**Kick-off: driverless flat-deck transport robot for warehouses**

Our customers are integrators who equip distribution centres. They need a low robot that carries cartons between picking and packing among people on foot. Some will bolt their own racks or conveyors on top. We plan 200 a year. It is a middle-priced product: cost counts, but a robot that stands still costs the customer more.

**Work**
- Payload 500 kg, its centre up to 240 mm fore or aft of the middle and 250 mm above the deck.
- 1.5 m/s laden. Pull away at 0.5 m/s² up a 3% slope.
- Braking distance at most 0.9 m, also if power fails.
- 9 hours of mixed work at a mean draw of 300 W. Back to 80% charge within an hour.

**Size**
- Flat deck that holds a rectangle of 1,050 x 750 mm (two stacks of 515 mm cartons), at most 400 mm high.
- At most 950 mm wide over everything, for 1 m doorways.
- Turns on the spot within a 1,600 mm circle.
- At most 300 kg empty, for mezzanines and goods lifts.

**Surroundings**
- Dry, dusty indoor concrete with ridges up to 12 mm and hollows up to 8 mm. All wheels must stay on the floor, laden or empty.
- ISO 3691-4. Anyone on either side must be able to stop it by hand.

**Fixed interfaces**
- Top modules: eight M10 threads at (±200, ±250) and (±60, ±450) mm from the deck's middle, the second figure lengthwise, and two 10 mm dowels at (0, ±450).
- Floor dock: three sprung shoes side by side, 42 mm apart, on the robot's centre line. The outer two supply 48 V at 55 A, and the middle one is a 24 V pilot. Free, the shoes stand 35 mm above the floor; they press down to 20 mm.

We are a sheet-metal and welding shop with a small machine shop. There is no money for press tools or large injection moulds.

**Design reasoning**

**Turning in 1,600 mm**

The turning circle decides the plan. If the drive wheels sit near one end, say 430 mm from the middle, the far corners swing on a radius of about 1.1 m, and the robot needs 2.2 m. So the two drive wheels go at mid-length and steer by their difference in speed, and four casters carry the corners. Four steered drives would also turn on the spot, but they at least double the motors and gearboxes.

I settle on 840 x 1,390 mm. A plain rectangle of that size sweeps 2 x √(420² + 695²) = 1,624 mm, which is too much. With bowed ends and corners of radius 135 it sweeps 1,410. The 1,050 x 750 rectangle still fits.

**Six wheels on a bad floor**

Six wheels on a rigid frame leave the drives hanging over a hollow. I could link each drive to a caster on a rocking beam, so that traction grows with the payload, but then the beam's pivots carry the payload too, under a low deck. I choose sprung drives: each wheel sits on a rocker and presses on the floor with 1,080 N, empty or laden.

The pivot lies 230 mm behind the axle and the spring 150 mm ahead of it. The spring gives 6.1 N/mm x 90 mm = 550 N, which is 550 x 380/230 = 909 N at the wheel; the weight of the drive adds about 170 N. At the wheel the rate is 17 N/mm. A nut on an M12 rod sets the load.

The side on which the pivot lies matters. For the drive sums I take 790 kg gross, a little above 267 + 500. A stop at 1.5 m/s² asks 790 x 1.5/2 = 590 N a wheel. With the wheel ahead of its pivot, braking draws it down by 100/230 of that force, to 1,340 N, and the friction needed is 0.44. With the pivot ahead, the wheel would lighten to about 820 N and need 0.72. The price is paid in reverse, so reverse is held to 1.0 m/s and 1 m/s².

The rocker is S355 plate, 50 mm thick, flame cut and milled, and the same from both edges, so one piece serves both sides. Its 30 mm pin turns in two flanged PTFE-lined bushes, in blocks 124.5 mm apart, and the wheel's middle lies in line with the outer one. Rubber buffers end the travel at 15 mm either way. With both front casters on a 12 mm ridge, a drive over an 8 mm hollow needs about 14 mm of droop. So the lower buffer lands on the belly, through a window in the spring's pad; on the pad itself it would stop at 9 mm.

**The drive**

Starting up 3% with 2% rolling drag needs 790 x (0.5 + 0.29 + 0.20) = 780 N, or 39 N m a wheel. A 750 W servo motor of 2.4 N m through a 20:1 planetary wheel gearbox gives 2.4 x 20 x 0.92 = 44 N m. At 1.5 m/s the 200 mm wheel turns at 143 rpm and the motor at 2,870, under its 3,000. The gearbox is rated for 120 N m, above the drive's 100 N m peak.

Motor, brake and encoder lie in line with the wheel. The 80 mm square motor has rounded corners, so it measures about 107 mm across them and passes through the gearbox's 110 mm pilot hole in the rocker. The whole drive therefore comes out sideways with the rocker in place. The spring-applied brake holds 3.2 x 20 = 64 N m, or 640 N at the tread.

**Casters and the load's centre**

The bought twin-wheel casters stand on a 570 x 860 mm pattern. The hard case is a forward stop with the load 240 mm ahead of the middle. At 767 kg, the lighter and so harder case here, the casters then share about 4,850 N, and the tipping moment is 1,177 N m from the offset plus about 530 from braking. The casters trail by 30 mm, so the front pair touches the floor 0.40 m ahead of the middle, and the rear pair keeps (4,850 x 0.40 − 1,707)/0.86 = 270 N. Each front caster carries about 2,300 N, against a rating of 350 kg.

**Where the scanners look out**

Two safety scanners at opposite corners would see all round, but they would need a slot along both sides, where the wheels are, and would push the casters inward. I put one in the middle of each end, upside down, looking through a slot 54 to 88 mm above the floor. Each sees about 212 degrees. A wedge beside each flank stays unseen, so turns on the spot are held to 0.3 m/s at the corners. Four stop buttons, two a side, stand 5 mm proud so that a flat palm latches them.

**Frame, deck and skins**

At 200 a year without press tools, laser-cut sheet with tabs, welded into a box, suits the shop. Bolted aluminium profiles would need less welding, but many joints and separate floors. The belly is 6 mm steel, the walls 4 mm. Two long walls form a central bay, with the battery low between them and most of the electrics in the four corners above the casters.

Welding warps the belly, and the rocker pivots must run true. So each pair of pivot blocks stands on a separate milled plate, and the belly's dowel holes are reamed after welding, in one jig for both sides.

The deck is 10 mm aluminium, about 28 kg with its hatches. Steel of equal stiffness would be 7 mm thick and weigh about 57 kg, which would use up nearly all the mass allowance. The deck takes the module threads directly. Under its loose mat, four hatches open over the electrics trays.

The side panels are folded 2 mm aluminium. The bowed, ribbed ends can't be folded, and an injection mould that size is ruled out, so they are vacuum formed from ABS. Only the small stop-button cups, 800 a year, earn an injection mould.

**Power and cables**

The 48 V, 60 Ah pack holds 2,880 Wh, or 9.6 hours at 300 W. It slides out through the rear on acetal runners. Current passes an 80 A fuse, a lockable isolator and two contactors in series to the two servo drives. The dock contacts lie flush in a ramped acetal block under the belly, 28 mm above the floor, within the shoes' stroke. The pilot contact is shorter, so it closes last and opens first.

Looms cross the walls through grommets. Each motor's cables make a free loop ahead of it, which follows the rocker. Three filtered fans blow in, and the air leaves past the motors.

**Building and servicing it**

The frame is welded, drilled from below and coated. Stop cups, dock block and servo drives go in first, then rockers with their springs, drives from the side, casters and trays. The battery follows, then the end doors that carry scanners and cameras. With these in place the cables are plugged in, and skirts, deck, side panels and end covers close the robot. Two dowels bring each door back to its place, so the scan plane returns after a battery change. A panel comes off with three screws.

**Check against the brief**

- Payload 500 kg with its centre at 240 and 250 mm: met on rigid casters, still to be shown on sprung ones; on the level the far casters keep 270 N in a ramped stop, and about 180 N if power fails.
- 1.5 m/s, and 0.5 m/s² up 3%: met on torque, 39 of 44 N m; downhill the speed is held to 1.4 m/s. The start needs a friction of 0.43, to be tested on dusty concrete.
- Braking within 0.9 m: 1.5²/(2 x 1.5) = 0.75 m forward and 1.0²/(2 x 1) = 0.50 m in reverse. If power fails, the brakes alone give about 0.69 m forward; in reverse the wheels slide, for about 0.49 m at a friction of 0.45. The forward stops need 0.44 to 0.47 on the level. Backing down a 3% slope asks for the most grip: the ramp needs about 0.6, and with less grip the wheels slide. At a friction of 0.45 the robot stops there in 0.68 m, where from 1.2 m/s it would need 0.98 m; below a friction of about 0.36 it may still run past 0.9 m. To be tested on dusty concrete. Forward down that slope it would need 0.91 m from 1.5 m/s at a friction of 0.45, so the computer, which reads the slope from the inertial sensor, holds runs downhill to 1.4 m/s, for 0.79 m. Below a friction of about 0.41 it may still run past 0.9 m there, so the test must show at least that much.
- 9 hours at 300 W: met by a new pack run quite empty, 9.6 hours, but not shown for an aged one, which falls short once it has lost a little over 6% of its capacity. The pack's size has to be worked out from its capacity at the end of its life, together with the charging time, which a larger pack lengthens. Driving without pause I expect about 6.5.
- 80% in an hour: met; 48 Ah at 55 A takes 52 minutes, or 59 if the robot draws its mean 300 W meanwhile.
- Deck 360 mm high, of 400 allowed, with room for 1,050 x 750, width 850 of 950 over the buttons, circle 1,410 of 1,600: met.
- Mass 267 kg: met as drawn; the edges, the sprung casters and what a larger pack adds must stay within the 33 kg left.
- Floor: met by the drive wheels for one ridge or hollow at a time, and also for a drive over an 8 mm hollow with both front casters on a 12 mm ridge, which takes about 14 of the 15 mm of droop. Missed by the casters: they sit rigidly on the frame, so over a hollow one of the four can hang free until the frame twists. Empty, the drives carry 2,160 of 2,620 N; with both on a 12 mm ridge they take 408 N more, which leaves the casters about 50 N. If power fails on the empty robot, the brakes can lift casters, and the buffers end the pitch at about 2.1 degrees. The casters must be sprung, but sink at most 3 mm under the payload, since a 12 mm ridge takes the rest of the drives' 15 mm upward; their stroke, and what it takes off the far casters' 180 N if power fails, have to be worked out. Question to the buyer: may casters lift when power fails on the empty robot? Brakes weak enough to prevent it would miss 0.9 m laden.
- Stop by hand: met, with two buttons a side.
- ISO 3691-4: missed until the sides have edges, and then to be tested. The unseen wedges are the weak point, and the slow turn is their price. Pressure-sensitive edges along both sides and round the corners, clear of the scanners' slots, must stop the turn at a touch; the 950 mm width leaves them 55 mm a side, so their depth and the turning speed have to be worked out together.
- Module and dock interfaces: met; the eight M10 threads and two 10 mm dowel holes lie at the points given, and the contacts 42 mm apart and 28 mm up, between the shoes' 20 and 35 mm.
- Cost: not costed; parts and shop hours have to be priced before release.

The load-centre limit that users must keep to is the brief's 240 mm from the middle and 250 mm above the deck, for 500 kg. There rigid casters stay down in both stops, and the sprung ones must too. At 270 and 300 mm the far casters would only just stay down in a ramped stop on the level, and might lift if power fails.

**Open points**

The model that follows doesn't have these yet, and all hold up its release:
- for people's safety: side and corner edges with a turning speed to suit
- for the floor: sprung casters

Release also waits for the buyer's answer on lifting casters, for the pack's size to be settled, and for parts and shop hours to be priced.

design.py (build123d, millimetres) builds the pieces and their assembly, and ends with product, the parts list, where each made piece names the folder of its shop programs. Its other words: bodies: what moves as one, the first standing still; joins: how the copies of a body hold; joints: a tree, each at 0 in the pose drawn; stops: copies that meet at the end of a range; couples: gears, screws, belts and cables; rolls: how it runs on the floor; springs: their two ends; cables: drawn only; order: each copy with the way it comes from, and how far; show: about six seconds of the product at work; along: threaded on before the wire is fixed; carries: the load of its use; yearly: how many are made in a year; spec: the ratings, loads, sizes and flows of such a product; drives: what moves each axis; tools: tool points with their payload; unit: two parts of one bought reducer or screw; tolerances: datums, sizes and fits that matter, by piece. Part 1 of 3:

FILE: design.py
"""Freight500 warehouse transport robot. The front is toward -y, the robot's left side toward +x."""

from math import copysign, cos, degrees, hypot, radians, sin, tan

from build123d import *


# Plan and deck
HALF_W, HALF_L, HEIGHT = 420, 695, 360
SEAM_Y, SEAM_GAP = 485, 0.5  # where the sides meet the bowed ends
NOSE_R, FLANK, CORNER_R = 400, 15, 135
APEX = HALF_L - SEAM_Y + NOSE_R * (1 / cos(radians(FLANK)) - 1)  # where the flanks cross, from the seam
DECK_T, MAT_T = 10, 3
DECK_Z = HEIGHT - MAT_T - DECK_T
MODULE_MOUNTS = [(side * x, end * y) for x, y in ((200, 250), (60, 450)) for side in (-1, 1) for end in (-1, 1)]  # M10, for top modules and lifting eyes
MODULE_DOWELS = [(0, -450), (0, 450)]  # 10 H7
MAT_HOLE, DECK_PLUG = 14, (10, 9, 13, 2.5)  # shank and head of the plugs that shut these holes while they are unused
HATCH, HATCH_EARS, HATCH_GAP = (245, 206), (304, 100), 2  # under the mat, an opening over each tray
HATCH_SEAL = (3, 8)  # a sponge strip round each hatch's edge, squeezed by a third

# Rim and light band; "IN" sizes run inward from the plan's outline
RIM, BAND_Z, BAND_T = 25, 312, 3
BOND_IN, BOND_W = BAND_T + 0.5, 5  # the diffusers are bonded on foam tape
RIM_Z = HEIGHT - RIM
RIM_WALL, WEB_IN, LEDGE_IN, LEDGE_T, RIM_SCREW_IN = 2.5, 14, 30, 3, 23
STRIP_Z, STRIP_W, STRIP_T = 324, 10, 2.5
RIM_SCREW_Y, RIM_SCREW_X, STRIP_FEED_Y, FEED_D = (-450, -150, 150, 450), (-300, -120, 120, 300), 340, 7

# End covers
WALL_IN, RIB_IN = 20, 4
RIB_Z, RIB_PITCH, RIBS, RIB_TIP_R, RIB_ROOT_R, RIB_DRAFT = 98, 54, 4, 4, 3, 12
COVER_T, COVER_DRAFT = 2.4, 3
COVER_SEAT = WALL_IN + COVER_T + 1  # rubber pads on the brackets take up the formed wall's scatter
COVER_Z, COVER_TOP, COVER_HALF_W, SLOT_TOP, SLOT_START = 55, 311, HALF_W - 1, 88, 6
COVER_SCREW_X, COVER_SCREW_Z = 262, (112, 274)
LENS_Z, LENS_D, PANE_Z, PANE = 285, 28, 234, (36, 22)
PANE_T, BEZEL = 2, (52, 92, 4)
LIP_T, LIP_IN, LIP_SCREW_IN, LIP_SCREW_X = 8, 46, 35, (-310, -120, 120, 310)

# Sides
SKIN_T, SKIN_FLANGE, PANEL_RETURN = 2, 26, 22
PANEL_Z, PANEL_SCREWS = 100, [(y, 291) for y in (-469, 0, 469)]
SKIRT_SCREW, SKIRT_NOTCH = (275, 54), (25, 16)
FLANGE_X, PANEL_PEG_Y, PEG_L, WHEEL_GAP = 402, (-380, -140, 140, 380), 16, 108
STOP_Y, STOP_Z, RECESS_Z, RECESS = 413, 247, 262, (64, 80)
CUP_DEPTH = 21  # the stop button's head stands 5 proud of the panel, so that a flat palm latches it
CUP_T, CUP_DRAFT, CUP_FILLET, CUP_FLANGE, CUP_SCREWS = 3, 1.5, 1, (96, 94), (84, 64)
CUP_BOSS, INSERT = (10, 6), (5, 6)  # for M4 heat-set inserts
CONTROL_Y, CONTROL_Z, CONTROL, CONTROL_SCREWS = -250, 255, (190, 96), (174, 80)
BUTTONS = [(-72 + 33 * k, -1) for k in range(4)]  # on, off, pause, reset
SOCKETS, KEY = [(-66 + 38 * k, 31) for k in range(3)], (52, 31)
GAUGE, GAUGE_LENS = (-6, -30), (12, 24)
GAUGE_BOARD, GAUGE_HOLES, GAUGE_LIFT = (60, 28), [(-24, 0), (24, 0)], 6
ISOLATOR, ISOLATOR_DISH, ISOLATOR_DEPTH, RELEASE = (35, 0), 62, 60, (-60, 0)  # on the service plate in the right side

# Frame
BELLY_Z, BELLY_T, BELLY_IN = 40, 6, 24
FLOOR_Z = BELLY_Z + BELLY_T
WALL_T, SIDE_T, PAD_T, SHEET_T = 4, 5, 12, 3
SIDE_X = HALF_W - SKIN_T - SIDE_T  # inner face of the side frames
BAY_X, BULKHEAD_Y, END_Y = 100, 292, 504  # middle planes of the walls
END_FACE, CORNER_Y = END_Y + WALL_T / 2, (BULKHEAD_Y + END_Y) / 2
RAIL, RAIL_X, DECK_SCREW_Y = (25, 20), (BAY_X, 370), (-470, -160, 160, 470)
RAIL_Z = DECK_Z - RAIL[1]
TAB, TAB_PLAY, BAY_TAB_Y, BULKHEAD_TAB_X = 30, 0.25, (-420, -150, 150, 420), (145, 380)
PAD_TAB_X, FLANGE_GAP_Z = (225, 335), (92, 122)  # the flanges of skirt and panel pass the bulkheads in this gap
BAY_MOUTH, DOOR, DOOR_SCREWS = (188, 270), (250, 58, 280), [(x, z) for x in (-114, 114) for z in (80, 250)]
DOOR_DOWELS, DOOR_DOWEL = [(-114, 157), (114, 157)], (6, 10)  # they bring the scan plane back to its setting
LOOM_X, LOOM_Y, LOOM_Z, GROMMET_D, GROMMET_BORE = 200, 420, 288, 60, 52
FAN_Z, FAN_BORE, FAN_HOLES, FAN_T, FILTER_T = 216, 76, (71.5, 71.5), 25, 6  # 80 mm fan pattern
AERIAL = (335, 285)
BRACKET_X, BRACKET_TIP_X, BRACKET_Z, BRACKET_ARM = 300, 244, (100, 286), 32

# Casters. All four are screwed to the frame, as far out as the scanners' fans allow. They all stay down in a safety stop with 500 kg
# whose centre lies within 240 of the middle, lengthwise, and 250 above the deck; that is the load-centre limit.
CASTER_X, CASTER_Y, CASTER_H, CASTER_D, TRAIL, WELL_D = 285, 430, 135, 100, 30, 188
CASTER_ARCH, GUARD_ARC = (126, 98), 80  # the wheels swing through the end walls here, behind a guard of so many degrees
CASTER_PLATE, CASTER_HOLES, TWIN_W, TWIN_X = (135, 110, 7), (105, 80), 30, 24
CASTER_WASHER = (10.5, 20, 2)  # ISO 7089
TRAY_Z = CASTER_H + PAD_T  # the trays stand on the caster pads

# Drives; "_X" sizes run outward from the robot's middle, "_Y" sizes forward from the axle. Each wheel leads a sprung rocker and presses on
# the floor with 1080 N, wherever the payload stands; a floor error changes that by 17 N a mm. Braking draws the wheel down: a laden
# stop at 1.5 m/s2 takes 590 N a wheel under 1340 N, a friction of 0.44
WHEEL_D, WHEEL_W, WHEEL_X = 200, 60, 370
AXLE_Z = WHEEL_D / 2
HUB_D, HUB_BORE, HUB_WEB, SPIGOT_D, WHEEL_PCD, CROWN = 170, 154, 12, 40, 63, 1
ARM, DROOP, BUMP = 230, 3.76, 3.75  # the pivot lies behind the axle; degrees for 15 of travel down and up
ROCKER_X, ROCKER_T, ROCKER_WEB = 312, 50, 18
SPRING_X, SPRING_Y = ROCKER_X + ROCKER_T / 2, 150
RING_R, BAR_H, TONGUE_H, TONGUE_ROOT, TONGUE_END = 74, 56, 24, 116, 233  # the tongue reaches forward, under spring and stop post
SPRING_WIRE, SPRING_D, SPRING_COILS, SPRING_FREE, SPRING_FITTED = 5.5, 62, 8.5, 192, 102  # 6.1 N/mm, 550 N as fitted
SEAT_D, SEAT_T, CAP_T, SEAT_SPIGOT, SEAT_PILOT, SEAT_PLAY, SEAT_BORE = 62, 5, 6, (49, 8), (24, 4), 0.2, 19
ROD, ROD_Z, ROD_HOLE = (12, 300), 32, 13  # the nut on this rod draws the spring down, and sets the wheel's load on a scale
ROD_NUT, JAM_NUT, SPRING_PAD = (12, 18, 10.8), (12, 18, 6), (80, 168)  # ISO 4032 and ISO 4035
SEAT_Z = AXLE_Z + TONGUE_H / 2
SPRING_Z, CAP_Z = SEAT_Z + SEAT_T, SEAT_Z + SEAT_T + SPRING_FITTED
# The motor passes through the gearbox's pilot, so both come out sideways, with the rocker in place
GEAR_PILOT, GEAR_FLANGE, GEAR_PCD, GEAR_BACK, GEAR_FRONT, GEAR_NOSE = 110, (145, 10), 128, 43, 50, 100
MOTOR_SIZE, MOTOR_PILOT, MOTOR_PCD, MOTOR_SHAFT, MOTOR_FLANGE = 80, 70, 90, 19, 8  # 80 mm servo flange
MOTOR_L, BRAKE_L, ENCODER_L, SET_SCREW_Z = 110, 34, 26, -32
STOPPER_SEAT = (14, 3.5)  # a stopper shuts the way to the gearbox's set screw; it is sunk, so that it passes the rocker
GEAR_X = ROCKER_X + ROCKER_WEB
BUSH, BUSH_FLANGE, END_PLAY = (30, 34, 26), (42, 2), 0.5  # ISO 3547
BUSH_PRESS = 0.06  # a bush is sold this much larger than its H7 seat
PIN_SEAT, PIN_JOURNAL, PIN_BODY = BUSH[0] + 0.04, BUSH[0] - 0.04, 45  # pressed into the rocker, it turns in two bushes 125 apart
BLOCK, BLOCK_SCREWS, DOWEL, DOWEL_SINK = (25, 70, 64), 48, (8, 30), 7
DOWEL_PRESS, DOWEL_SLIP, DOWEL_PLAY = -0.02, 0.04, 0.1  # on the diameter of a dowel's reamed holes
# Both blocks of a pivot stand on one milled plate, which isn't welded. Its dowels reach down into the belly, whose holes are drilled and
# reamed from below after welding, in one jig for both sides
PIVOT_PLATE = (154, 70, 18)
BLOCK_Z = FLOOR_Z + PIVOT_PLATE[2]
THRUST_X = [ROCKER_X - PIN_BODY - END_PLAY / 2, ROCKER_X + ROCKER_T + END_PLAY / 2]  # the faces of the bushes' flanges
BLOCK_X = [x + way * (BUSH_FLANGE[1] + BLOCK[0] / 2) for x, way in zip(THRUST_X, (-1, 1))]
PIVOT_X = sum(BLOCK_X) / 2
BUFFER, BUMP_Y, POST = (30, 12), 215, (195, 250, 30)  # the tongue's buffers meet the belly below and the stop post above
BUMP_Z = AXLE_Z + (ARM + BUMP_Y + BUFFER[0] / 2 - 2) * sin(radians(BUMP)) + (TONGUE_H / 2 + BUFFER[1]) * cos(radians(BUMP))

# Battery, sensors and electrics
BATTERY = (180, 700, 200)
RUNNER, RUNNER_X, RUNNER_Y, RUNNER_RAMP = (35, 980, 10), 80, 140, (40, 5)  # the runners reach the rear lip, and start below its top
RUNNER_HOLES, RUNNER_SINK = [(-3, y) for y in (-420, 0, 420)], 2
GUIDE_PLAY, GUIDE_H, GUIDE_L, GUIDE_FLARE = 1, 20, 710, (50, 5)
RETAINER, RETAINER_SCREW = (120, 190, 60), (40, 174, 44)  # its floor screws stand outside the bay's mouth
STOP_FOOT, STOP_SCREW, STOP_HOOK = 45, (20, 28), (20, 50)  # the front stop hooks into the pack
# The sides are closed at the scanners' level, so each scanner sees 212 degrees. The safety controller holds turns on the spot, which swing
# the sides into what the scanners can't see, to 0.3 m/s at the corners (ISO 3691-4).
SCANNER_Y, SCAN_Z, SCANNER, SCANNER_Z, SCANNER_CAP_R = 612, 72, (112, 102), 96, 47
SCANNER_SCREWS = [(-35, 120), (-35, 172)]
CAMERA, CAMERA_Y, CAMERA_Z, CAMERA_SCREW_Z = (42, 30, 96), 635, 212, (230, 262)
SCANNER_FOOT, CAMERA_FOOT = [(x, z) for x in (-30, 30) for _, z in SCANNER_SCREWS], [(52, z) for z in CAMERA_SCREW_Z]
DOOR_FACE = END_FACE + WALL_T
TRAY_X, TRAY, TRAY_TOP_W, TRAY_SCREWS = 235, (240, 196, 20), 196, (222, 110)
FOOT_T, PLUG_PITCH, POST_L = 2, 22, 16
PLUG, POWER_PLUG = (12, 32), (28, 66)  # thread and length
DRIVE, DRIVE_AT, DRIVE_SCREWS, SPREADER = (150, 96, 40), (120, 212), (120, 112), (200, 150, 8)
# The dock's contacts lie flush in a ramped block under the belly, and the robot drives onto sprung shoes on the floor. They lie on the
# centre line, 140 clear of all that the casters sweep
DOCK_AT, DOCK_WINDOW, DOCK_SCREWS = (0, -450), (136, 76), (120, 140)
CHARGE_BLOCK, CHARGE_T, CHARGE_RAMP = (220, 160), 12, (32, 8)
CONTACT_W, CONTACT_T, CONTACT_PITCH, CONTACT_SCREWS = 26, 8, 42, 44
CONTACT_L, PILOT_L = 148, 100  # the shorter pilot closes last and opens first
CONTACTS = [(CONTACT_PITCH, CONTACT_L), (-CONTACT_PITCH, CONTACT_L), (0, PILOT_L)]  # plus, minus, pilot
CONTACT_HOLES = [(end * CONTACT_SCREWS / 2, y) for end in (-1, 1) for y, _ in CONTACTS]
DRAINS, DRAIN_D = [(0, -63), (0, 63)], 5  # through the block, from the terminals' room
HOOD_H, HOOD_T, HOOD_FLANGE, HOOD_SCREWS = 30, 3, (174, 98, 5), (160, 56)  # the sealed cover over the dock's terminals
HOOD_GASKET, GASKET_ROOM = (5, 3), (6, 2)  # width and height of the sponge gasket and of its rebate
GLAND, GLAND_HOLE, GLAND_NUT = (16, 8), 16.4, (16, 22, 5)  # M16 x 1.5
SLEEVE = (6.4, 10, CHARGE_T - CONTACT_T)  # lug and contact are clamped metal to metal
SPRING_WASHER = (6.4, 14, 1.5)  # DIN 6796, pressed flat
BOARD, BOARD_T, BOARD_HOLES, BOARD_LIFT = (100, 86), 1.6, (90, 76), 7
BOARDS_AT = {"Fuse board": (34, -48), "Light board": (34, 48)}  # on the board tray
TERMINAL_PITCH, CONTACTOR_PITCH, LUG, LUG_BARREL, SMALL_BARREL = 28, 62, (14, 20, 1.6), 11, 4
GLANDS = [(x, LUG[0] - CONTACT_SCREWS / 2) for x, _ in CONTACTS]  # over the dock's lugs
ON_BELLY = {"Inertial sensor": (165, -258), "Release battery": (190, 135)}
POWER_HEADER_H, HEADER_H = 10, 7  # Micro-Fit and XH headers
HEADERS = {  # the middle of each keyed header on the boards
    "Fuse board": {"in": (-38, 0), "computer": (38, -28), "safety": (38, -14), "router": (38, 0), "lights": (38, 14), "drives": (38, 28)},
    "Light board": {"in": (-39, -20), "can in": (-41, 2), "can out": (-41, 20), "gauge": (-20, 35), "front fan": (12, 35), "rear fan": (28, 35),
                    "front": (41, -22.5), "left": (41, -7.5), "right": (41, 7.5), "rear": (41, 22.5)},
    "Gauge board": {"in": (-13, 0)},
}

# Payload
CARTON, CARTON_H, TALL_CARTON_H, CARTON_Y = 515, 268, 324, (-270, 247)
CARTON_T = 4


def grid(across, along):
    """The corners of a rectangular hole pattern."""
    return [(x * across / 2, y * along / 2) for x in (-1, 1) for y in (-1, 1)]


def circle_of(count, diameter, first=0):
    """The holes of a bolt circle."""
    return [(diameter / 2 * cos(a), diameter / 2 * sin(a)) for k in range(count) for a in [radians(first + 360 * k / count)]]


# Bought units on the trays and the belly: case, foot and screw holes
UNITS = {
    "Computer": ((140, 184, 58), (164, 160), grid(152, 140)),
    "Safety controller": ((62, 184, 60), (86, 160), grid(74, 140)),
    "Radio router": ((48, 184, 44), (72, 160), grid(60, 140)),
    "Converter": ((56, 160, 42), (56, 186), grid(40, 174)),
    "Contactor": ((56, 56, 56), (80, 24), [(-34, 0), (34, 0)]),
    "Main fuse": ((30, 76, 34), (24, 100), [(0, -44), (0, 44)]),
    "Branch fuse": ((16, 48, 24), (16, 72), [(0, -30), (0, 30)]),
    "Drive fuses": ((22, 76, 28), (20, 100), [(0, -44), (0, 44)]),
    "Precharge resistor": ((20, 48, 16), (20, 72), [(0, -30), (0, 30)]),
    "Negative bus": ((28, 130, 22), (28, 156), [(0, -72), (0, 72)]),
    "Inertial sensor": ((44, 44, 22), (68, 30), [(-28, 0), (28, 0)]),
    "Release battery": ((76, 100, 52), (100, 80), [(-44, 0), (44, 0)]),
}
# Each tray's corner of the frame, and where its units stand
TRAYS = {
    "Computer tray": ((1, -1), [("Computer", 0, 0)]),
    "Safety tray": ((-1, -1), [("Safety controller", -42, 0), ("Radio router", 42, 0)]),
    "Board tray": ((1, 1), [("Converter", -56, 0)]),
    "Power tray": ((-1, 1), [*[("Contactor", -46, y) for y in (-CONTACTOR_PITCH, 0, CONTACTOR_PITCH)], ("Main fuse", 18, 42),
                             ("Precharge resistor", 18, -54), ("Negative bus", 52, 0), ("Branch fuse", 80, -58), ("Drive fuses", 80, 44)]),
}
TRAY_NUTS = {tray: [(x + u, y + v) for unit, x, y in load for u, v in UNITS[unit][2]] for tray, (_, load) in TRAYS.items()}
CLINCH_D = 5.4  # the shank of an M4 self-clinching nut
LINK_PITCH = CONTACTOR_PITCH - TERMINAL_PITCH

X, Y, Z = Vector(1, 0, 0), Vector(0, 1, 0), Vector(0, 0, 1)
ON_BASE = (Align.CENTER, Align.CENTER, Align.MIN)


def plug_of(name):
    return POWER_PLUG if name == "phases" else PLUG


def row(unit, x, names):
    """Ports in a line on the top of a unit."""
    return {name: ((x, (k - (len(names) - 1) / 2) * PLUG_PITCH, UNITS[unit][0][2]), Z) for k, name in enumerate(names)}


# Keyed sockets of each unit, M28 x 1 for the motors' phases and M12 x 1 for the rest: place and direction
PORTS = {
    "Computer": row("Computer", 52, ["front camera", "speaker", "lan", "imu", "panel", "power", "can", "rear camera"]),
    "Safety controller": row("Safety controller", -14, ["front scanner", "stop 1", "stop 2", "stop 3", "stop 4", "coils", "release", "rear scanner"])
    | row("Safety controller", 14, ["lan", "panel", "power", "left drive", "right drive", "left encoder", "right encoder", "mirrors"]),
    "Radio router": row("Radio router", -8, ["aerial 1", "front scanner", "computer", "service 1", "aerial 2", "safety", "power", "rear scanner"])
    | row("Radio router", 14, ["service 2"]),
    "Inertial sensor": row("Inertial sensor", 0, ["data"]),
    "Servo drive": {name: ((-DRIVE[0] / 2, y, 22), -X) for name, y in (("brake", -30), ("phases", 0), ("encoder", 30))}
    | {name: ((x, 0, DRIVE[2]), Z) for name, x in (("enable", -55), ("can in", -30), ("can out", -5), ("logic", 60))},
    "Motor housing": {"phases": ((-MOTOR_SIZE / 2, 0, -80), -X)},
    "Motor brake": {name: ((-MOTOR_SIZE / 2, y, -BRAKE_L / 2), -X) for name, y in (("coil", -12), ("release", 12))},
    "Motor encoder": {name: ((-MOTOR_SIZE / 2, y, -ENCODER_L / 2), -X) for name, y in (("data", -12), ("safe", 12))},
    "Safety laser scanner": {name: ((x, -20, SCANNER_Z + SCANNER[1]), Z) for name, x in (("system", -36), ("lan", -12))},
    "Depth camera": {"usb": ((0, 0, 294), -Y)},
    "Battery pack": {name: ((x, BATTERY[1] / 2, 150), Y) for name, x in (("can", 55), ("wake", -55))},
    "Release battery": row("Release battery", 0, ["trickle", "out"]),
}
# Booted power terminals
POSTS = {
    "Contactor": {name: ((-17, y, UNITS["Contactor"][0][2]), Z) for name, y in (("coil", -7.5), ("mirror", 7.5))},
    "Main fuse": row("Main fuse", 0, ["out", "in"]),
    "Branch fuse": row("Branch fuse", 0, ["in", "out"]),
    "Drive fuses": row("Drive fuses", 0, ["left", "in", "right"]),
    "Precharge resistor": row("Precharge resistor", 0, ["out", "in"]),
    "Negative bus": row("Negative bus", 0, ["charge", "left drive", "battery", "right drive", "converter"]),
    "Converter": row("Converter", 8, ["out", "plus", "minus"]),
    "Servo drive": {name: ((35, y, DRIVE[2]), Z) for name, y in (("plus", 20), ("minus", -20))},
    "Isolator switch": {name: ((x, y, -ISOLATOR_DEPTH), -Z)
                        for name, x, y in (("in", 16, 16), ("out", -16, 16), ("pilot in", 16, -16), ("pilot out", -16, -16))},
    "Battery pack": {name: ((x, BATTERY[1] / 2 + 24, 150), Y) for name, x in (("plus", 12), ("minus", -12))},
}


# Sketches and features that several pieces share
def outline(corners):
    """A polygon of (x, y) corners; (x, y, radius) is a rounded one."""
    if sum(a[0] * b[1] - a[1] * b[0] for a, b in zip(corners, corners[1:] + corners[:1])) < 0:
        corners = corners[::-1]
    with BuildSketch() as shape:
        Polygon(*[c[:2] for c in corners], align=None)
        for x, y, *radius in corners:
            if radius:
                fillet(shape.vertices().sort_by_distance((x, y, 0))[0], radius[0])
    return shape.sketch


def both_sides(half):
    """Corners, followed by their mirror image about x = 0."""
    return half + [(-x, *rest) for x, *rest in half[::-1] if x]


def beside(path, by):
    """The path that runs parallel on the left."""
    moved = []
    for k, (x, y, *radius) in enumerate(path):
        near = [Vector(c[:2]) for c in path[max(k - 1, 0):k + 2]]
        before, after = (near[1] - near[0]).normalized(), (near[-1] - near[-2]).normalized()
        shift = Z.cross(before + after) * (by / (1 + before.dot(after)))
        moved.append((x + shift.X, y + shift.Y, *[r - copysign(1, before.cross(after).Z) * by for r in radius]))
    return moved


def strip(path, thickness):
    """The section of a bent sheet that lies on the left of a path."""
    return outline(path + beside(path, thickness)[::-1])


def span(x0, x1, y0, y1, *radius):
    """A rectangle between two x and two y."""
    return outline([(x, y, *radius) for x, y in ((x0, y0), (x1, y0), (x1, y1), (x0, y1))])


def holes(points, diameter):
    with Locations(*points):
        Circle(diameter / 2, mode=Mode.SUBTRACT)


def windows(points, width, height, radius=0):
    with Locations(*points):
        if radius:
            RectangleRounded(width, height, radius, mode=Mode.SUBTRACT)
        else:
            Rectangle(width, height, mode=Mode.SUBTRACT)


def bore(mouth, way, diameter, depth):
    """A hole from its mouth along a direction."""
    with Locations(Plane(mouth, z_dir=way)):
        Cylinder(diameter / 2, depth, align=ON_BASE, mode=Mode.SUBTRACT)


def countersinks(points, top, screw, sunk=0, plane=Plane.XY):
    """Holes for ISO 10642 screws, whose heads lie flush or sunk."""
    with Locations(plane), Locations(*[(x, y, top) for x, y in points]):
        CounterSinkHole({4: 2.25, 6: 3.3, 8: 4.5}[screw], 1.12 * screw + sunk, counter_sink_angle=90)


def ramps(length, top, run, fall, plane):
    """Slopes both ends of a bar; the plane's x runs along it, and its y is up."""
    for end in (-1, 1):
        wedge = outline([(end * length / 2, top - fall), (end * length / 2, top), (end * (length / 2 - run), top)])
        extrude(plane * wedge, length, both=True, mode=Mode.SUBTRACT)


def lathe(corners):
    """A half section of (radius, z) corners, to revolve about z."""
    return Plane.XZ * outline(corners)


def end_corners(inset=0, draft=0, start=SEAM_GAP):
    """The plan of a bowed end from seam to seam; y runs from the seam."""
    lean, fall = tan(radians(draft)), tan(radians(FLANK))
    y = (APEX - HALF_W * fall) / (1 - lean * fall)
    return beside(both_sides([(HALF_W - start * lean, start), (HALF_W - y * lean, y, CORNER_R), (0, APEX, NOSE_R)]), inset)


def end_path(inset=0, draft=0, start=SEAM_GAP):
    corners = end_corners(inset, draft, start)
    with BuildLine() as path:
        FilletPolyline(*[c[:2] for c in corners], radius=[c[2] for c in corners[1:-1]])
    return path.wire()


def end_plane(draft=0, start=SEAM_GAP):
    """The plane across the start of end_path, with x inward and y up."""
    a = radians(draft)
    return Plane(end_corners(0, draft, start)[0], x_dir=(-cos(a), -sin(a), 0), z_dir=(-sin(a), cos(a), 0))


def plan(inset):
    end = [(x, y + SEAM_Y, r) for x, y, r in end_corners(inset)[1:-1]]
    return outline(end + [(-x, -y, r) for x, y, r in end])


def dock_outline(margin):
    """The outline of the belly's dock window, grown by a margin."""
    x, y = [size / 2 + margin for size in DOCK_WINDOW]
    return span(-x, x, -y, y, 8 + margin)


def on_flank(x, inset):
    """The point at x on the straight flank of an end."""
    return x, APEX - abs(x) * tan(radians(FLANK)) - inset / cos(radians(FLANK))


def flank_normal(x):
    return Vector(copysign(sin(radians(FLANK)), x), cos(radians(FLANK)))


def at_both_ends(xs, inset):
    return [(x, end * (SEAM_Y + on_flank(x, inset)[1])) for end in (-1, 1) for x in xs]


SIDE_SECTION = Plane((0, 0, 0), x_dir=-X, z_dir=Y)  # across a side, with x inward and y up
DECK_SCREWS = [(side * x, y) for side in (1, -1) for x in RAIL_X for y in DECK_SCREW_Y]
RIM_SCREWS = [(side * (HALF_W - RIM_SCREW_IN), y) for side in (1, -1) for y in RIM_SCREW_Y] + at_both_ends(RIM_SCREW_X, RIM_SCREW_IN)
PLATE_SCREWS, PLATE_DOWELS = grid(BLOCK_X[1] - BLOCK_X[0], BLOCK_SCREWS), [(x - PIVOT_X, 0) for x in BLOCK_X]
PIVOT_SCREWS, PIVOT_DOWELS = [[(side * (PIVOT_X + x), ARM + y) for x, y in points for side in (1, -1)] for points in (PLATE_SCREWS, PLATE_DOWELS)]
SPRINGS = [(side * SPRING_X, -SPRING_Y) for side in (1, -1)]
RUNNER_SCREWS = [(side * (RUNNER_X + x), RUNNER_Y + y) for side in (1, -1) for x, y in RUNNER_HOLES]
STOP_FEET, RETAINER_FEET = [[(side * x, end * (BATTERY[1] / 2 + y)) for side in (1, -1)] for end, (x, y) in ((-1, STOP_SCREW), (1, RETAINER_SCREW[:2]))]
DOCK_RELIEFS = [(y - DOCK_AT[1], x - DOCK_AT[0]) for x, y in STOP_FEET]  # room for the tips of the battery stop's screws
DOCK_FEET = [(DOCK_AT[0] + y, DOCK_AT[1] + x) for x, y in grid(*DOCK_SCREWS)]
HATCHES, HATCH_SCREWS = grid(2 * TRAY_X, 2 * CORNER_Y), [(x - TRAY_X, 0) for x in RAIL_X]
RAIL_HOLE_Y = sorted([*DECK_SCREW_Y, -CORNER_Y, CORNER_Y])


# The welded frame
def make_belly_plate():
    motor_cut = [(BAY_X + 12, 58, 8), (GEAR_X - 30, 58, 8), (GEAR_X - 30, WHEEL_GAP, 8), (HALF_W, WHEEL_GAP)]
    with BuildPart() as plate:
        with BuildSketch():
            add(plan(BELLY_IN))
            RectangleRounded(2 * SIDE_X, 2 * (SEAM_Y - SKIRT_NOTCH[0]), 6)
            for turn in (0, 180):
                add(outline(motor_cut + [(x, -y, *r) for x, y, *r in motor_cut[::-1]]), rotation=turn, mode=Mode.SUBTRACT)
            holes(grid(2 * CASTER_X, 2 * CASTER_Y), WELL_D)
            windows([(side * BAY_X, y) for side in (1, -1) for y in BAY_TAB_Y], WALL_T + TAB_PLAY, TAB + TAB_PLAY)
            windows([p for x in BULKHEAD_TAB_X for p in grid(2 * x, 2 * BULKHEAD_Y)], TAB + TAB_PLAY, WALL_T + TAB_PLAY)
            holes(PIVOT_SCREWS, 11)
            holes(PIVOT_DOWELS, DOWEL[0] + DOWEL_PLAY)
            holes(SPRINGS, ROD_HOLE)
            add(Pos(DOCK_AT) * dock_outline(0), mode=Mode.SUBTRACT)
            holes(RUNNER_SCREWS + STOP_FEET + RETAINER_FEET + DOCK_FEET + at_both_ends(LIP_SCREW_X, LIP_SCREW_IN), 6)
            holes([(x + u, y + v) for unit, (x, y) in ON_BELLY.items() for u, v in UNITS[unit][2]], 4)
            holes([(DOCK_AT[0] + x, DOCK_AT[1] + y) for x, y in grid(*HOOD_SCREWS)], 4)
        extrude(amount=BELLY_T)
    return plate.part


def make_bay_wall():
    half = END_Y - WALL_T / 2
    with BuildPart() as wall:
        with BuildSketch(Plane.YZ):
            add(span(-half, half, FLOOR_Z, RAIL_Z))
            with Locations(*[(y, FLOOR_Z) for y in BAY_TAB_Y]):
                Rectangle(TAB, 2 * (BELLY_T - 1))
            windows([(-200, 195), (-60, 195)], 110, 190, 25)
            holes([(-LOOM_Y, LOOM_Z), (LOOM_Y, LOOM_Z)], GROMMET_D)
            holes([(DRIVE_AT[0] + y, DRIVE_AT[1] + z) for y, z in grid(*DRIVE_SCREWS)], 4)
        extrude(amount=WALL_T / 2, both=True)
    return wall.part


def pad_slots(side):
    """The slots that take a caster pad's tabs."""
    windows([(side * x, CASTER_H + (PAD_T - TAB_PLAY) / 2) for x in PAD_TAB_X], TAB + TAB_PLAY, PAD_T + TAB_PLAY)


def make_bulkhead():
    root, ear, throat = BAY_X + WALL_T / 2, RAIL_X[1] + RAIL[0] / 2, 330
    with BuildPart() as wall:
        with BuildSketch(Plane.XZ):
            add(outline([(root, FLOOR_Z), (SIDE_X, FLOOR_Z), (SIDE_X, FLANGE_GAP_Z[0]), (SIDE_X - SKIN_FLANGE, FLANGE_GAP_Z[0], 4),
                         (SIDE_X - SKIN_FLANGE, FLANGE_GAP_Z[1], 4), (SIDE_X, FLANGE_GAP_Z[1]), (SIDE_X, 200), (throat, 200, 15), (throat, 302, 15),
                         (ear, 302, 5), (ear, RAIL_Z), (root, RAIL_Z)]))
            with Locations(*[(x, FLOOR_Z) for x in BULKHEAD_TAB_X]):
                Rectangle(TAB, 2 * (BELLY_T - 1))
            pad_slots(1)
            windows([(LOOM_X, FAN_Z)], 130, 50, 20)
            holes([(LOOM_X, LOOM_Z)], GROMMET_D)
        extrude(amount=WALL_T / 2, both=True)
    return wall.part


def make_end_wall():
    foot, ear, mouth, sill = HALF_W - LIP_IN - 6, RAIL_X[1] + RAIL[0] / 2, BAY_MOUTH[0] / 2, FLOOR_Z + RUNNER[2] + 2
    with BuildPart() as wall:
        with BuildSketch(Plane.XZ):
            add(outline(both_sides([(mouth, BAY_MOUTH[1], 6), (mouth, sill), (BAY_X - WALL_T / 2, sill), (BAY_X - WALL_T / 2, FLOOR_Z),
                                    (foot, FLOOR_Z), (foot, 80), (ear, 100), (ear, RAIL_Z)])))
            holes(DOOR_SCREWS, 4)
            holes(DOOR_DOWELS, DOOR_DOWEL[0] + DOWEL_PRESS)
            for side in (1, -1):
                pad_slots(side)
                windows([(side * CASTER_X, FLOOR_Z)], CASTER_ARCH[0], 2 * (CASTER_ARCH[1] - FLOOR_Z), 15)
                holes([(side * LOOM_X, LOOM_Z)], GROMMET_D)
                holes([(side * LOOM_X, FAN_Z)], FAN_BORE)
                holes([(side * LOOM_X + x, FAN_Z + z) for x, z in grid(*FAN_HOLES)], 4)
                holes([(side * AERIAL[0], AERIAL[1])], 22.3)
        extrude(amount=WALL_T / 2, both=True)
    return wall.part


def make_caster_pad():
    """It shuts a corner's electrics off from its caster well; the origin is midway between the walls, in line with the swivel."""
    half = (END_Y - BULKHEAD_Y - WALL_T) / 2
    with BuildPart() as pad:
        with BuildSketch():
            add(span(BAY_X + WALL_T / 2 - CASTER_X, SIDE_X - CASTER_X, -half, half))
            with Locations(*[(x - CASTER_X, 0) for x in PAD_TAB_X]):
                Rectangle(TAB, 2 * (half + WALL_T) - 1)
            windows([(SIDE_X - CASTER_X, half)], 48, 52, 6)  # clears the end cover and the panel's return
            holes([(TRAY_X - CASTER_X + x, y) for x, y in grid(*TRAY_SCREWS)], 6)
            holes([(x, CASTER_Y - CORNER_Y + y) for x, y in grid(*CASTER_HOLES)], 10)
        extrude(amount=PAD_T / 2, both=True)
    return pad.part


def make_caster_guard():
    """It stands on the well's edge, and keeps grit and fingers from passing between caster and scanner slot; the origin is on the swivel."""
    with BuildPart() as guard:
        revolve(Plane.XZ * span(WELL_D / 2, WELL_D / 2 + SKIN_T, 0, SLOT_TOP - FLOOR_Z), revolution_arc=GUARD_ARC)
    return guard.part


def make_spring_pad():
    """It leads the rod's pull into the stop post and the bulkhead; the origin is under the rod.
    Its window lets the tongue's end sink and the lower buffer land on the belly."""
    half, root = SPRING_PAD[0] / 2, SPRING_Y - BULKHEAD_Y + WALL_T / 2
    with BuildPart() as pad:
        with BuildSketch():
            add(outline(both_sides([(half, root), (half, root + SPRING_PAD[1], 12)])))
            windows([(0, SPRING_Y - BUMP_Y)], ROCKER_T + 6, BUFFER[0] + 16, 4)
            holes([(0, 0)], ROD[0])
        extrude(amount=PAD_T)
    return pad.part


def make_deck_rail():
    with BuildPart() as rail:
        with BuildSketch():
            Rectangle(RAIL[0], 2 * END_FACE)
            holes([(0, y) for y in RAIL_HOLE_Y], 8)
        extrude(amount=RAIL[1])
    return rail.part


CUP_HOLES = [(y + u, RECESS_Z + v) for y in (-STOP_Y, STOP_Y) for u, v in grid(*CUP_SCREWS)]


def make_side_frame():
    end, post, low, top = SEAM_Y - 6, BULKHEAD_Y - 22, CASTER_H - 6, COVER_TOP - 1
    with BuildPart() as frame:
        with BuildSketch(Plane.YZ):
            add(outline([(-end, low, 4), (-post, low, 4), (-post, 180, 10), (-130, 180, 15), (-130, 278, 15),
                         (post, 278, 15), (post, low, 4), (end, low, 4), (end, top, 4), (-end, top, 4)]))
            holes(PANEL_SCREWS, 5)
            windows([(-STOP_Y, RECESS_Z), (STOP_Y, RECESS_Z)], *RECESS, 6)
            windows([(CONTROL_Y, CONTROL_Z)], CONTROL[0] - 12, CONTROL[1] - 32, 3)
            windows([(CONTROL_Y, CONTROL_Z)], CONTROL[0] - 30, CONTROL[1] - 4, 3)
            holes([(CONTROL_Y + u, CONTROL_Z + v) for u, v in grid(*CONTROL_SCREWS)], 4)
        extrude(amount=SIDE_T)
        countersinks(CUP_HOLES, SIDE_T, 4, plane=Plane.YZ)
    return frame.part


def make_skirt_lug():
    with BuildPart() as lug:
        with BuildSketch(Plane.YZ):
            add(span(-8, 28, BELLY_Z + SKIN_T, 90, 2))
            holes([(0, SKIRT_SCREW[1])], 5)
        extrude(amount=SIDE_T / 2, both=True)
    return lug.part


def make_cover_bracket():
    seat, (low, high) = COVER_SEAT, BRACKET_Z
    with BuildPart() as bracket:
        section = strip([(BRACKET_X, END_FACE - SEAM_Y), (*on_flank(BRACKET_X, seat), 2 * SIDE_T), on_flank(BRACKET_TIP_X, seat)], SIDE_T)
        extrude(section, (high - low) / 2, both=True)
        with BuildSketch(Plane.YZ.offset(BRACKET_X)):
            add(span(45, APEX, BRACKET_ARM - (high - low) / 2, (high - low) / 2 - BRACKET_ARM, 15))
        extrude(amount=BRACKET_TIP_X - BRACKET_X - SIDE_T, mode=Mode.SUBTRACT)
        for z in (-1, 1):
            bore((*on_flank(COVER_SCREW_X, WALL_IN), z * (COVER_SCREW_Z[1] - COVER_SCREW_Z[0]) / 2), -flank_normal(1), 5, 10)
    return bracket.part


def make_stop_post():
    back, foot, (tip, throat, jaw) = BULKHEAD_Y - WALL_T / 2, FLOOR_Z + PAD_T, POST
    with BuildPart() as post:
        with BuildSketch(Plane.YZ):
            add(outline([(throat, foot), (back, foot), (back, BUMP_Z + jaw), (tip, BUMP_Z + jaw, 15), (tip, BUMP_Z, 3), (throat, BUMP_Z, 15)]))
        extrude(amount=PAD_T / 2, both=True)
    return post.part


# Drives. On the axle's pieces z points outward, and x to the rear.
BUFFER_THREAD, BLOCK_THREAD = 10, 20  # depths


def make_rocker():
    """It is the same from both edges, so that it serves either side."""
    tongue = [(0, RING_R - 14), (-TONGUE_ROOT, TONGUE_H / 2), (-TONGUE_END, TONGUE_H / 2)]
    with BuildPart() as rocker:
        with BuildSketch() as side:
            Circle(RING_R)
            with Locations((ARM / 2, 0)):
                SlotCenterToCenter(ARM, BAR_H)
            add(outline(tongue + [(x, -y) for x, y in tongue[::-1]]))
            fillet([v for v in side.vertices() if abs(hypot(v.X, v.Y) - RING_R) < 0.01], 20)
        extrude(amount=ROCKER_T)
        with Locations((0, 0, ROCKER_WEB)):
            Box(2 * WHEEL_GAP, WHEEL_D, ROCKER_T, align=ON_BASE, mode=Mode.SUBTRACT)
        bore((0, 0, 0), Z, GEAR_PILOT, ROCKER_WEB)
        bore((ARM, 0, 0), Z, BUSH[0], ROCKER_T)
        rims = rocker.edges().filter_by(GeomType.CIRCLE)
        chamfer([e for e in rims if (round(2 * e.radius), round(e.arc_center.Z)) in ((GEAR_PILOT, ROCKER_WEB), (BUSH[0], 0))], 1)
        for x, y in circle_of(6, GEAR_PCD):
            bore((x, y, 0), Z, 8, ROCKER_WEB)
        for ahead, d in ((SPRING_Y, SEAT_PILOT[0]), (BUMP_Y, 8)):
            bore((-ahead, TONGUE_H / 2, ROCKER_T / 2), -Y, d, TONGUE_H)
    return rocker.part


def make_wheel_spring():
    return make_ring(SPRING_D - 2 * SPRING_WIRE, SPRING_D, SPRING_FITTED)


def spring_plate(hole, thick):
    """The half section of a flange on z = 0, with the spigot that centres the spring."""
    spigot, top = SEAT_SPIGOT[0] / 2, thick + SEAT_SPIGOT[1]
    return [(SEAT_D / 2, 0), (SEAT_D / 2, thick), (spigot, thick), (spigot, top - 1), (spigot - 1, top), (hole / 2, top)]


def make_spring_seat():
    """Its pilot stands in the rocker's tongue, and its bore clears the rod through the whole swing."""
    pilot, low = (SEAT_PILOT[0] - SEAT_PLAY) / 2, -SEAT_PILOT[1]
    with BuildPart() as seat:
        revolve(lathe([*spring_plate(SEAT_BORE, SEAT_T), (SEAT_BORE / 2, low), (pilot - 0.5, low), (pilot, low + 0.5), (pilot, 0)]))
    return seat.part


def make_spring_cap():
    with BuildPart() as cap:
        revolve(lathe([*spring_plate(ROD_HOLE, CAP_T), (ROD_HOLE / 2, 0)]))
    return cap.part


def make_pivot_plate():
    with BuildPart() as plate:
        with BuildSketch():
            Rectangle(*PIVOT_PLATE[:2])
            holes(PLATE_SCREWS, 11)
            holes(PLATE_DOWELS, DOWEL[0] + DOWEL_PRESS)
        extrude(amount=PIVOT_PLATE[2])
    return plate.part


def make_pivot_block():
    with BuildPart() as block:
        Box(*BLOCK, align=ON_BASE)
        bore((-BLOCK[0] / 2, 0, AXLE_Z - BLOCK_Z), X, BUSH[1], BLOCK[0])
        chamfer(block.edges().filter_by(GeomType.CIRCLE), 1)
        bore((0, 0, 0), Z, DOWEL[0] - 0.2, DOWEL_SINK + 3)
        bore((0, 0, 0), Z, DOWEL[0] + DOWEL_SLIP, DOWEL_SINK + 2)
        for y in (-1, 1):
            bore((0, y * BLOCK_SCREWS / 2, 0), Z, 8.5, BLOCK_THREAD + 5)
            bore((0, y * BLOCK_SCREWS / 2, 0), Z, 10, BLOCK_THREAD + 1)
    return block.part


def make_pivot_bush():
    """Its thrust face is at z = 0."""
    inside, outside, (flange, thick) = BUSH[0] / 2, (BUSH[1] + BUSH_PRESS) / 2, BUSH_FLANGE
    with BuildPart() as bush:
        revolve(lathe([(inside + 1, 0), (flange / 2, 0), (flange / 2, thick), (outside, thick), (outside, BUSH[2]), (inside, BUSH[2]), (inside, 1)]))
    return bush.part


def make_pivot_pin():
    """Its shoulder bears on the rocker at z = 0."""
    seat, journal, body, low, high = PIN_SEAT / 2, PIN_JOURNAL / 2, BUSH_FLANGE[0] / 2, -PIN_BODY - BUSH[2] - 2, ROCKER_T + BUSH[2] + 2
    with BuildPart() as pin:
        revolve(lathe([(0, low), (journal - 1, low), (journal, low + 2), (journal, -PIN_BODY), (body, -PIN_BODY), (body, 0), (seat, 0),
                       (seat, ROCKER_T - 1), (journal, ROCKER_T - 1), (journal, high - 2), (journal - 1, high), (0, high)]))
    return pin.part


def make_ring(inside, outside, length):
    with BuildPart() as ring:
        with BuildSketch():
            Circle(outside / 2)
            Circle(inside / 2, mode=Mode.SUBTRACT)
        extrude(amount=length)
    return ring.part


HUB_SEAT = GEAR_X + GEAR_FRONT - WHEEL_X  # the face that bears on the gearbox, from the wheel's middle


def make_wheel_hub():
    half, rim, room, pilot, web = WHEEL_W / 2, HUB_D / 2, HUB_BORE / 2, SPIGOT_D / 2, HUB_SEAT + HUB_WEB
    with BuildPart() as hub:
        revolve(lathe([(pilot, HUB_SEAT + 1), (pilot + 1, HUB_SEAT), (room, HUB_SEAT, 3), (room, -half), (rim, -half), (rim, half), (room, half),
                       (room, web, 3), (pilot, web)]))
        for x, y in circle_of(6, WHEEL_PCD):
            bore((x, y, HUB_SEAT), Z, 9, HUB_WEB)
    return hub.part


def make_wheel_tread():
    half, rim, tread = WHEEL_W / 2, HUB_D / 2, WHEEL_D / 2
    with BuildPart() as tyre:
        revolve(lathe([(rim, -half), (tread - CROWN, 1 - half, 4), (tread, 0), (tread - CROWN, half - 1, 4), (rim, half)]))
    return tyre.part


def make_gearbox_housing():
    body, flange = GEAR_PILOT / 2 - 0.02, GEAR_FLANGE[0] / 2
    with BuildPart() as housing:
        revolve(lathe([(MOTOR_PILOT / 2, -GEAR_BACK), (body - 1, -GEAR_BACK), (body, 1 - GEAR_BACK), (body, 0), (flange, 0), (flange, GEAR_FLANGE[1]),
                       (GEAR_NOSE / 2, GEAR_FLANGE[1]), (GEAR_NOSE / 2, 46), (46, 46), (46, 34), (40, 34), (40, -26), (17, -26), (17, 4 - GEAR_BACK),
                       (MOTOR_PILOT / 2, 4 - GEAR_BACK)]))
        for x, y in circle_of(6, GEAR_PCD):
            bore((x, y, 0), Z, 9, GEAR_FLANGE[1])
        for x, y in circle_of(4, MOTOR_PCD, 45):
            bore((x, y, -GEAR_BACK), Z, 6, 15)
        bore((0, 0, SET_SCREW_Z), Y, DECK_PLUG[0], GEAR_PILOT)
        bore((0, GEAR_PILOT / 2, SET_SCREW_Z), -Y, *STOPPER_SEAT)
    return housing.part


def make_gearbox_output():
    spigot = SPIGOT_D / 2 - 0.02
    with BuildPart() as carrier:
        revolve(lathe([(0, -4), (16, -4), (16, -24), (38, -24), (38, -1), (28, -1), (28, 1), (24.98, 1), (24.98, 35), (39.9, 35), (39.9, GEAR_FRONT),
                       (spigot, GEAR_FRONT), (spigot, GEAR_FRONT + 7), (spigot - 1, GEAR_FRONT + 8), (0, GEAR_FRONT + 8)]))
        for x, y in circle_of(6, WHEEL_PCD):
            bore((x, y, GEAR_FRONT), -Z, 8, 15)
    return carrier.part


def make_gearbox_input():
    with BuildPart() as sleeve:
        revolve(lathe([(0, -5), (15, -5), (15, -38), (MOTOR_SHAFT / 2, -38), (MOTOR_SHAFT / 2, -7), (0, -7)]))
        with Locations((MOTOR_SHAFT / 2, 0, -38)):
            Box(5.6, 6, 30, align=ON_BASE, mode=Mode.SUBTRACT)  # DIN 6885 keyway, 6 wide
        bore((0, 0, SET_SCREW_Z), Y, 5, GEAR_PILOT)
    return sleeve.part


def connections(unit):
    """The sockets and terminals of a bought unit."""
    for name, (mouth, way) in PORTS.get(unit, {}).items():
        bore(mouth, -way, plug_of(name)[0], 7)
    for root, way in POSTS.get(unit, {}).values():
        with Locations(Plane(root, z_dir=way)):
            Cone(7, 5.5, POST_L, align=ON_BASE)


def motor_section():
    with BuildSketch() as section:
        RectangleRounded(MOTOR_SIZE, MOTOR_SIZE, 8)
        windows(grid(MOTOR_SIZE, MOTOR_SIZE), 30, 30, 6)  # room for the flange screws and their key
    return section.sketch


def make_motor_housing():
    with BuildPart() as housing:
        with BuildSketch():
            RectangleRounded(MOTOR_SIZE, MOTOR_SIZE, 8)
            holes(circle_of(4, MOTOR_PCD, 45), 6.6)
        extrude(amount=-MOTOR_FLANGE)
        extrude(motor_section(), -MOTOR_L)
        Cylinder(MOTOR_PILOT / 2 - 0.02, 3, align=ON_BASE)
        revolve(lathe([(0, 3), (11, 3), (11, -2), (21, -2), (21, -14), (32, -14), (32, 14 - MOTOR_L), (21, 14 - MOTOR_L), (21, 2 - MOTOR_L),
                       (11, 2 - MOTOR_L), (11, -MOTOR_L), (0, -MOTOR_L)]), mode=Mode.SUBTRACT)
        connections("Motor housing")
    return housing.part


def make_motor_stator():
    with BuildPart() as stator:
        with BuildSketch():
            Circle(32)
            Circle(21, mode=Mode.SUBTRACT)
            with PolarLocations(24, 12):
                Rectangle(9, 3, mode=Mode.SUBTRACT)
        extrude(amount=35, both=True)
    return stator.part


def make_motor_rotor():
    shaft, tail = MOTOR_SHAFT / 2, -MOTOR_L - BRAKE_L - 14
    with BuildPart() as rotor:
        revolve(lathe([(0, 35), (shaft - 1, 35), (shaft, 34), (shaft, 3), (9.98, 3), (9.98, -20), (20.4, -20), (20.4, 20 - MOTOR_L), (9.98, 20 - MOTOR_L),
                       (9.98, -MOTOR_L - BRAKE_L + 2), (4, -MOTOR_L - BRAKE_L + 2), (4, tail), (0, tail)]))
        with Locations((shaft, 0, 8)):
            Box(5, 6, 25, align=ON_BASE)
    return rotor.part


def make_motor_brake():
    with BuildPart() as brake:
        extrude(motor_section(), -BRAKE_L)
        bore((0, 0, 0), -Z, 20.4, BRAKE_L)
        connections("Motor brake")
    return brake.part


def make_motor_encoder():
    with BuildPart() as encoder:
        extrude(motor_section(), -ENCODER_L)
        chamfer(encoder.edges().group_by(Axis.Z)[0], 2)
        bore((0, 0, 0), -Z, 8.4, 16)
        connections("Motor encoder")
    return encoder.part


def make_bump_stop():
    with BuildPart() as buffer:
        revolve(lathe([(0, -BUFFER_THREAD), (4, -BUFFER_THREAD), (4, 0), (BUFFER[0] / 2, 0), (BUFFER[0] / 2, BUFFER[1], 2), (0, BUFFER[1])]))
    return buffer.part


# Casters; the origin of plate and fork is on the floor under the swivel
def make_caster_plate():
    with BuildPart() as plate:
        with BuildSketch(Plane.XY.offset(CASTER_H)):
            RectangleRounded(*CASTER_PLATE[:2], 12)
            holes(grid(*CASTER_HOLES), 11)
        extrude(amount=-CASTER_PLATE[2])
        revolve(lathe([(30, 114), (45, 114, 3), (45, 130), (38, 130), (38, 120), (30, 120)]))
    return plate.part


def make_caster_fork():
    axle, cap = CASTER_D / 2, TWIN_X + TWIN_W / 2 - 2.9
    with BuildPart() as fork:
        revolve(lathe([(0, 105), (42, 105, 3), (42, 113.9), (29.9, 113.9), (29.9, 120.1), (37.9, 120.1), (37.9, 127.9), (0, 127.9)]))
        extrude(Plane.YZ * outline([(-32, 106), (TRAIL - 14, axle - 18, 14), (TRAIL + 20, axle - 18, 14), (38, 106)]), TWIN_X - TWIN_W / 2 - 0.5, both=True)
        with Locations(Plane((0, TRAIL, axle), z_dir=X)):
            Cylinder(9.97, 2 * cap)
        for side in (1, -1):
            with Locations(Plane((side * cap, TRAIL, axle), z_dir=side * X)):
                Cylinder(15, 4, align=ON_BASE)
    return fork.part


def make_caster_wheel():
    half, tread = TWIN_W / 2, CASTER_D / 2
    with BuildPart() as wheel:
        revolve(lathe([(10, -half), (tread, -half, 4), (tread, half, 4), (40, half), (37, half - 7), (22, half - 7), (20, half - 3), (10, half - 3)]))
    return wheel.part


# Deck, rim and light band
def hatch_plan(inset):
    """Two ears rest on the deck rails."""
    x, y, ear_x, ear_y = [size / 2 - inset for size in HATCH + HATCH_EARS]
    quarter = [(ear_x, ear_y, 6 - inset), (x, ear_y, 6 + inset), (x, y, 6 - inset)]
    return outline(both_sides([(u, -v, r) for u, v, r in quarter[::-1]] + quarter))


def make_deck_plate():
    opening = hatch_plan(0)
    with BuildPart() as deck:
        with BuildSketch():
            add(plan(WEB_IN + 0.5))
            with Locations(*HATCHES):
                add(opening, mode=Mode.SUBTRACT)
            holes(MODULE_MOUNTS + MODULE_DOWELS, 10)
            holes(RIM_SCREWS, 5)
        extrude(amount=DECK_T)
        countersinks(DECK_SCREWS, DECK_T, 8)
    return deck.part


LIFTING_THREAD, LIFTING_HOLE = 5, 7  # depths; a blind M6 takes a screw to lift a hatch by

def make_deck_hatch():
    with BuildPart() as hatch:
        extrude(hatch_plan(HATCH_GAP), DECK_T)
        countersinks(HATCH_SCREWS, DECK_T, 8)
        bore((0, 0, DECK_T), -Z, 5, LIFTING_HOLE)
        bore((0, 0, DECK_T), -Z, 6, LIFTING_THREAD)
    return hatch.part


def make_hatch_seal():
    """It is drawn at its free thickness."""
    with BuildPart() as seal:
        with BuildSketch():
            add(hatch_plan(HATCH_GAP - HATCH_SEAL[0]))
            add(hatch_plan(HATCH_GAP), mode=Mode.SUBTRACT)
        extrude(amount=HATCH_SEAL[1] / 2, both=True)
    return seal.part


def make_deck_plug():
    shank, length, head, high = DECK_PLUG
    with BuildPart() as plug:
        revolve(lathe([(0, -length), (shank / 2 - 1, -length), (shank / 2, 1 - length), (shank / 2, 0), (head / 2, 0), (head / 2, high), (0, high)]))
        with Locations((0, 0, high)):
            Box(shank, 1.6, high, mode=Mode.SUBTRACT)
    return plug.part


def make_deck_mat():
    with BuildPart() as mat:
        with BuildSketch():
            add(plan(RIM + 0.5))
            holes(MODULE_MOUNTS + MODULE_DOWELS, MAT_HOLE)
        extrude(amount=MAT_T)
    return mat.part


CHANNEL_IN, JAW_Z = WEB_IN - RIM_WALL, DECK_Z + DECK_T + 0.8
RIM_PROFILE = [  # a jaw round the deck's edge, and under it the channel of the light strip
    (0, RIM_Z), (0, HEIGHT - 1.5), (1.5, HEIGHT), (RIM, HEIGHT), (RIM, JAW_Z), (WEB_IN, JAW_Z), (WEB_IN, DECK_Z), (LEDGE_IN, DECK_Z),
    (LEDGE_IN, DECK_Z - LEDGE_T), (WEB_IN, DECK_Z - LEDGE_T), (WEB_IN, BAND_Z), (BOND_IN, BAND_Z), (BOND_IN, BAND_Z + BOND_W),
    (BOND_IN + 2, BAND_Z + BOND_W), (BOND_IN + 2, BAND_Z + RIM_WALL), (CHANNEL_IN, BAND_Z + RIM_WALL), (CHANNEL_IN, RIM_Z),
    (BOND_IN + 2, RIM_Z), (BOND_IN + 2, RIM_Z - BOND_W), (BOND_IN, RIM_Z - BOND_W), (BOND_IN, RIM_Z)]
RIM_VOID = [(RIM_WALL, RIM_Z + RIM_WALL), (CHANNEL_IN, RIM_Z + RIM_WALL), (CHANNEL_IN, HEIGHT - RIM_WALL), (RIM_WALL, HEIGHT - RIM_WALL)]
DIFFUSER = (0, BAND_T, BAND_Z, RIM_Z - 0.5)
TAPE = (BAND_T, BOND_IN, 0, BOND_W)
LIGHT_STRIP = (CHANNEL_IN - STRIP_T, CHANNEL_IN, STRIP_Z - STRIP_W / 2, STRIP_Z + STRIP_W / 2)


def rim_section():
    with BuildSketch() as section:
        add(outline(RIM_PROFILE))
        add(outline(RIM_VOID), mode=Mode.SUBTRACT)
    return section.sketch


def make_side_rim():
    with BuildPart() as rim:
        extrude(SIDE_SECTION * rim_section(), SEAM_Y, both=True)
        for y in RIM_SCREW_Y:
            bore((-RIM_SCREW_IN, y, DECK_Z), -Z, 6, LEDGE_T)
        for y in (-STRIP_FEED_Y, STRIP_FEED_Y):
            bore((-WEB_IN, y, STRIP_Z), X, FEED_D, RIM_WALL)
    return rim.part


def make_end_rim():
    with BuildPart() as rim:
        sweep(end_plane() * rim_section(), end_path())
        for x in RIM_SCREW_X:
            bore((*on_flank(x, RIM_SCREW_IN), DECK_Z), -Z, 6, LEDGE_T)
        bore((0, HALF_L - SEAM_Y - WEB_IN - 1, STRIP_Z), Y, FEED_D, RIM_WALL + 2)
    return rim.part


def make_side_band(section):
    with BuildPart() as band:
        extrude(SIDE_SECTION * span(*section), SEAM_Y - SEAM_GAP, both=True)
    return band.part


def make_end_band(section):
    with BuildPart() as band:
        sweep(end_plane() * span(*section), end_path())
    return band.part


def make_side_diffuser():
    return make_side_band(DIFFUSER)


def make_end_diffuser():
    return make_end_band(DIFFUSER)


# The ends; the origin is on the floor between the seams, with y outward
NOSE_Y = HALF_L - SEAM_Y - WALL_IN  # the cover's wall at the middle


def cover_line(low, high, crest=RIB_IN):
    """The outer line of the cover's section, as (inset, height) corners."""
    tip = crest - RIB_TIP_R * (1 / sin(radians(RIB_DRAFT)) - 1)
    root = (WALL_IN - tip) * tan(radians(RIB_DRAFT))
    line = [(WALL_IN, low)]
    for z in range(RIB_Z, RIB_Z + RIBS * RIB_PITCH, RIB_PITCH):
        line += [(WALL_IN, z - root, RIB_ROOT_R), (tip, z, RIB_TIP_R), (WALL_IN, z + root, RIB_ROOT_R)]
    return line + [(WALL_IN, high)]


def bowed_block(line):
    """All that lies inside a section line, round a bowed end."""
    low, high = line[0][1], line[-1][1]
    with BuildPart() as block:
        sweep(end_plane(COVER_DRAFT, -5) * outline(line + [(3 * WALL_IN, high), (3 * WALL_IN, low)]), end_path(0, COVER_DRAFT, -5))
        extrude(Plane.XY.offset(low) * outline(end_corners(2 * WALL_IN, COVER_DRAFT, -5)), high - low)
    return block.part


def make_end_cover():
    skin, seam = cover_line(COVER_Z, COVER_TOP), 2 * SEAM_GAP
    with BuildPart() as cover:
        add(bowed_block(skin))
        split(bisect_by=Plane.ZX.offset(seam))
        with BuildSketch(Plane.XZ.offset(-seam)):  # the flanges that close the ribs against the sides
            add(span(-COVER_HALF_W, COVER_HALF_W, COVER_Z, COVER_TOP))
        extrude(amount=-COVER_T)
        add(bowed_block(beside(skin, -COVER_T)), mode=Mode.SUBTRACT)
        mouth = cover.edges().group_by(Axis.Y)[0].filter_by_position(Axis.Z, COVER_Z + 1, COVER_TOP - 1)
        fillet(mouth.filter_by_position(Axis.X, 1 - COVER_HALF_W, COVER_HALF_W - 1), RIB_ROOT_R)
        extrude(span(-HALF_W, HALF_W, SLOT_START, APEX), SLOT_TOP, mode=Mode.SUBTRACT)
        with BuildSketch(Plane.XZ):
            with Locations((0, LENS_Z)):
                Circle(LENS_D / 2)
            with Locations((0, PANE_Z)):
                RectangleRounded(*PANE, 3.5)
        extrude(amount=-APEX, mode=Mode.SUBTRACT)
        for x in (-COVER_SCREW_X, COVER_SCREW_X):
            for z in COVER_SCREW_Z:
                bore((*on_flank(x, WALL_IN), z), -flank_normal(x), 6.6, COVER_T)
    return cover.part


def make_lower_skirt():
    with BuildPart() as lip:
        sweep(end_plane() * outline([(RIB_IN, 0), (LIP_IN, 0), (LIP_IN, LIP_T), (RIB_IN, LIP_T, 3)]), end_path())
        bore((0, SCANNER_Y - SEAM_Y, 0), Z, 2 * SCANNER_CAP_R + 6, LIP_T)  # clears the scanner's cap
        countersinks([on_flank(x, LIP_SCREW_IN) for x in LIP_SCREW_X], LIP_T, 6)
    return lip.part
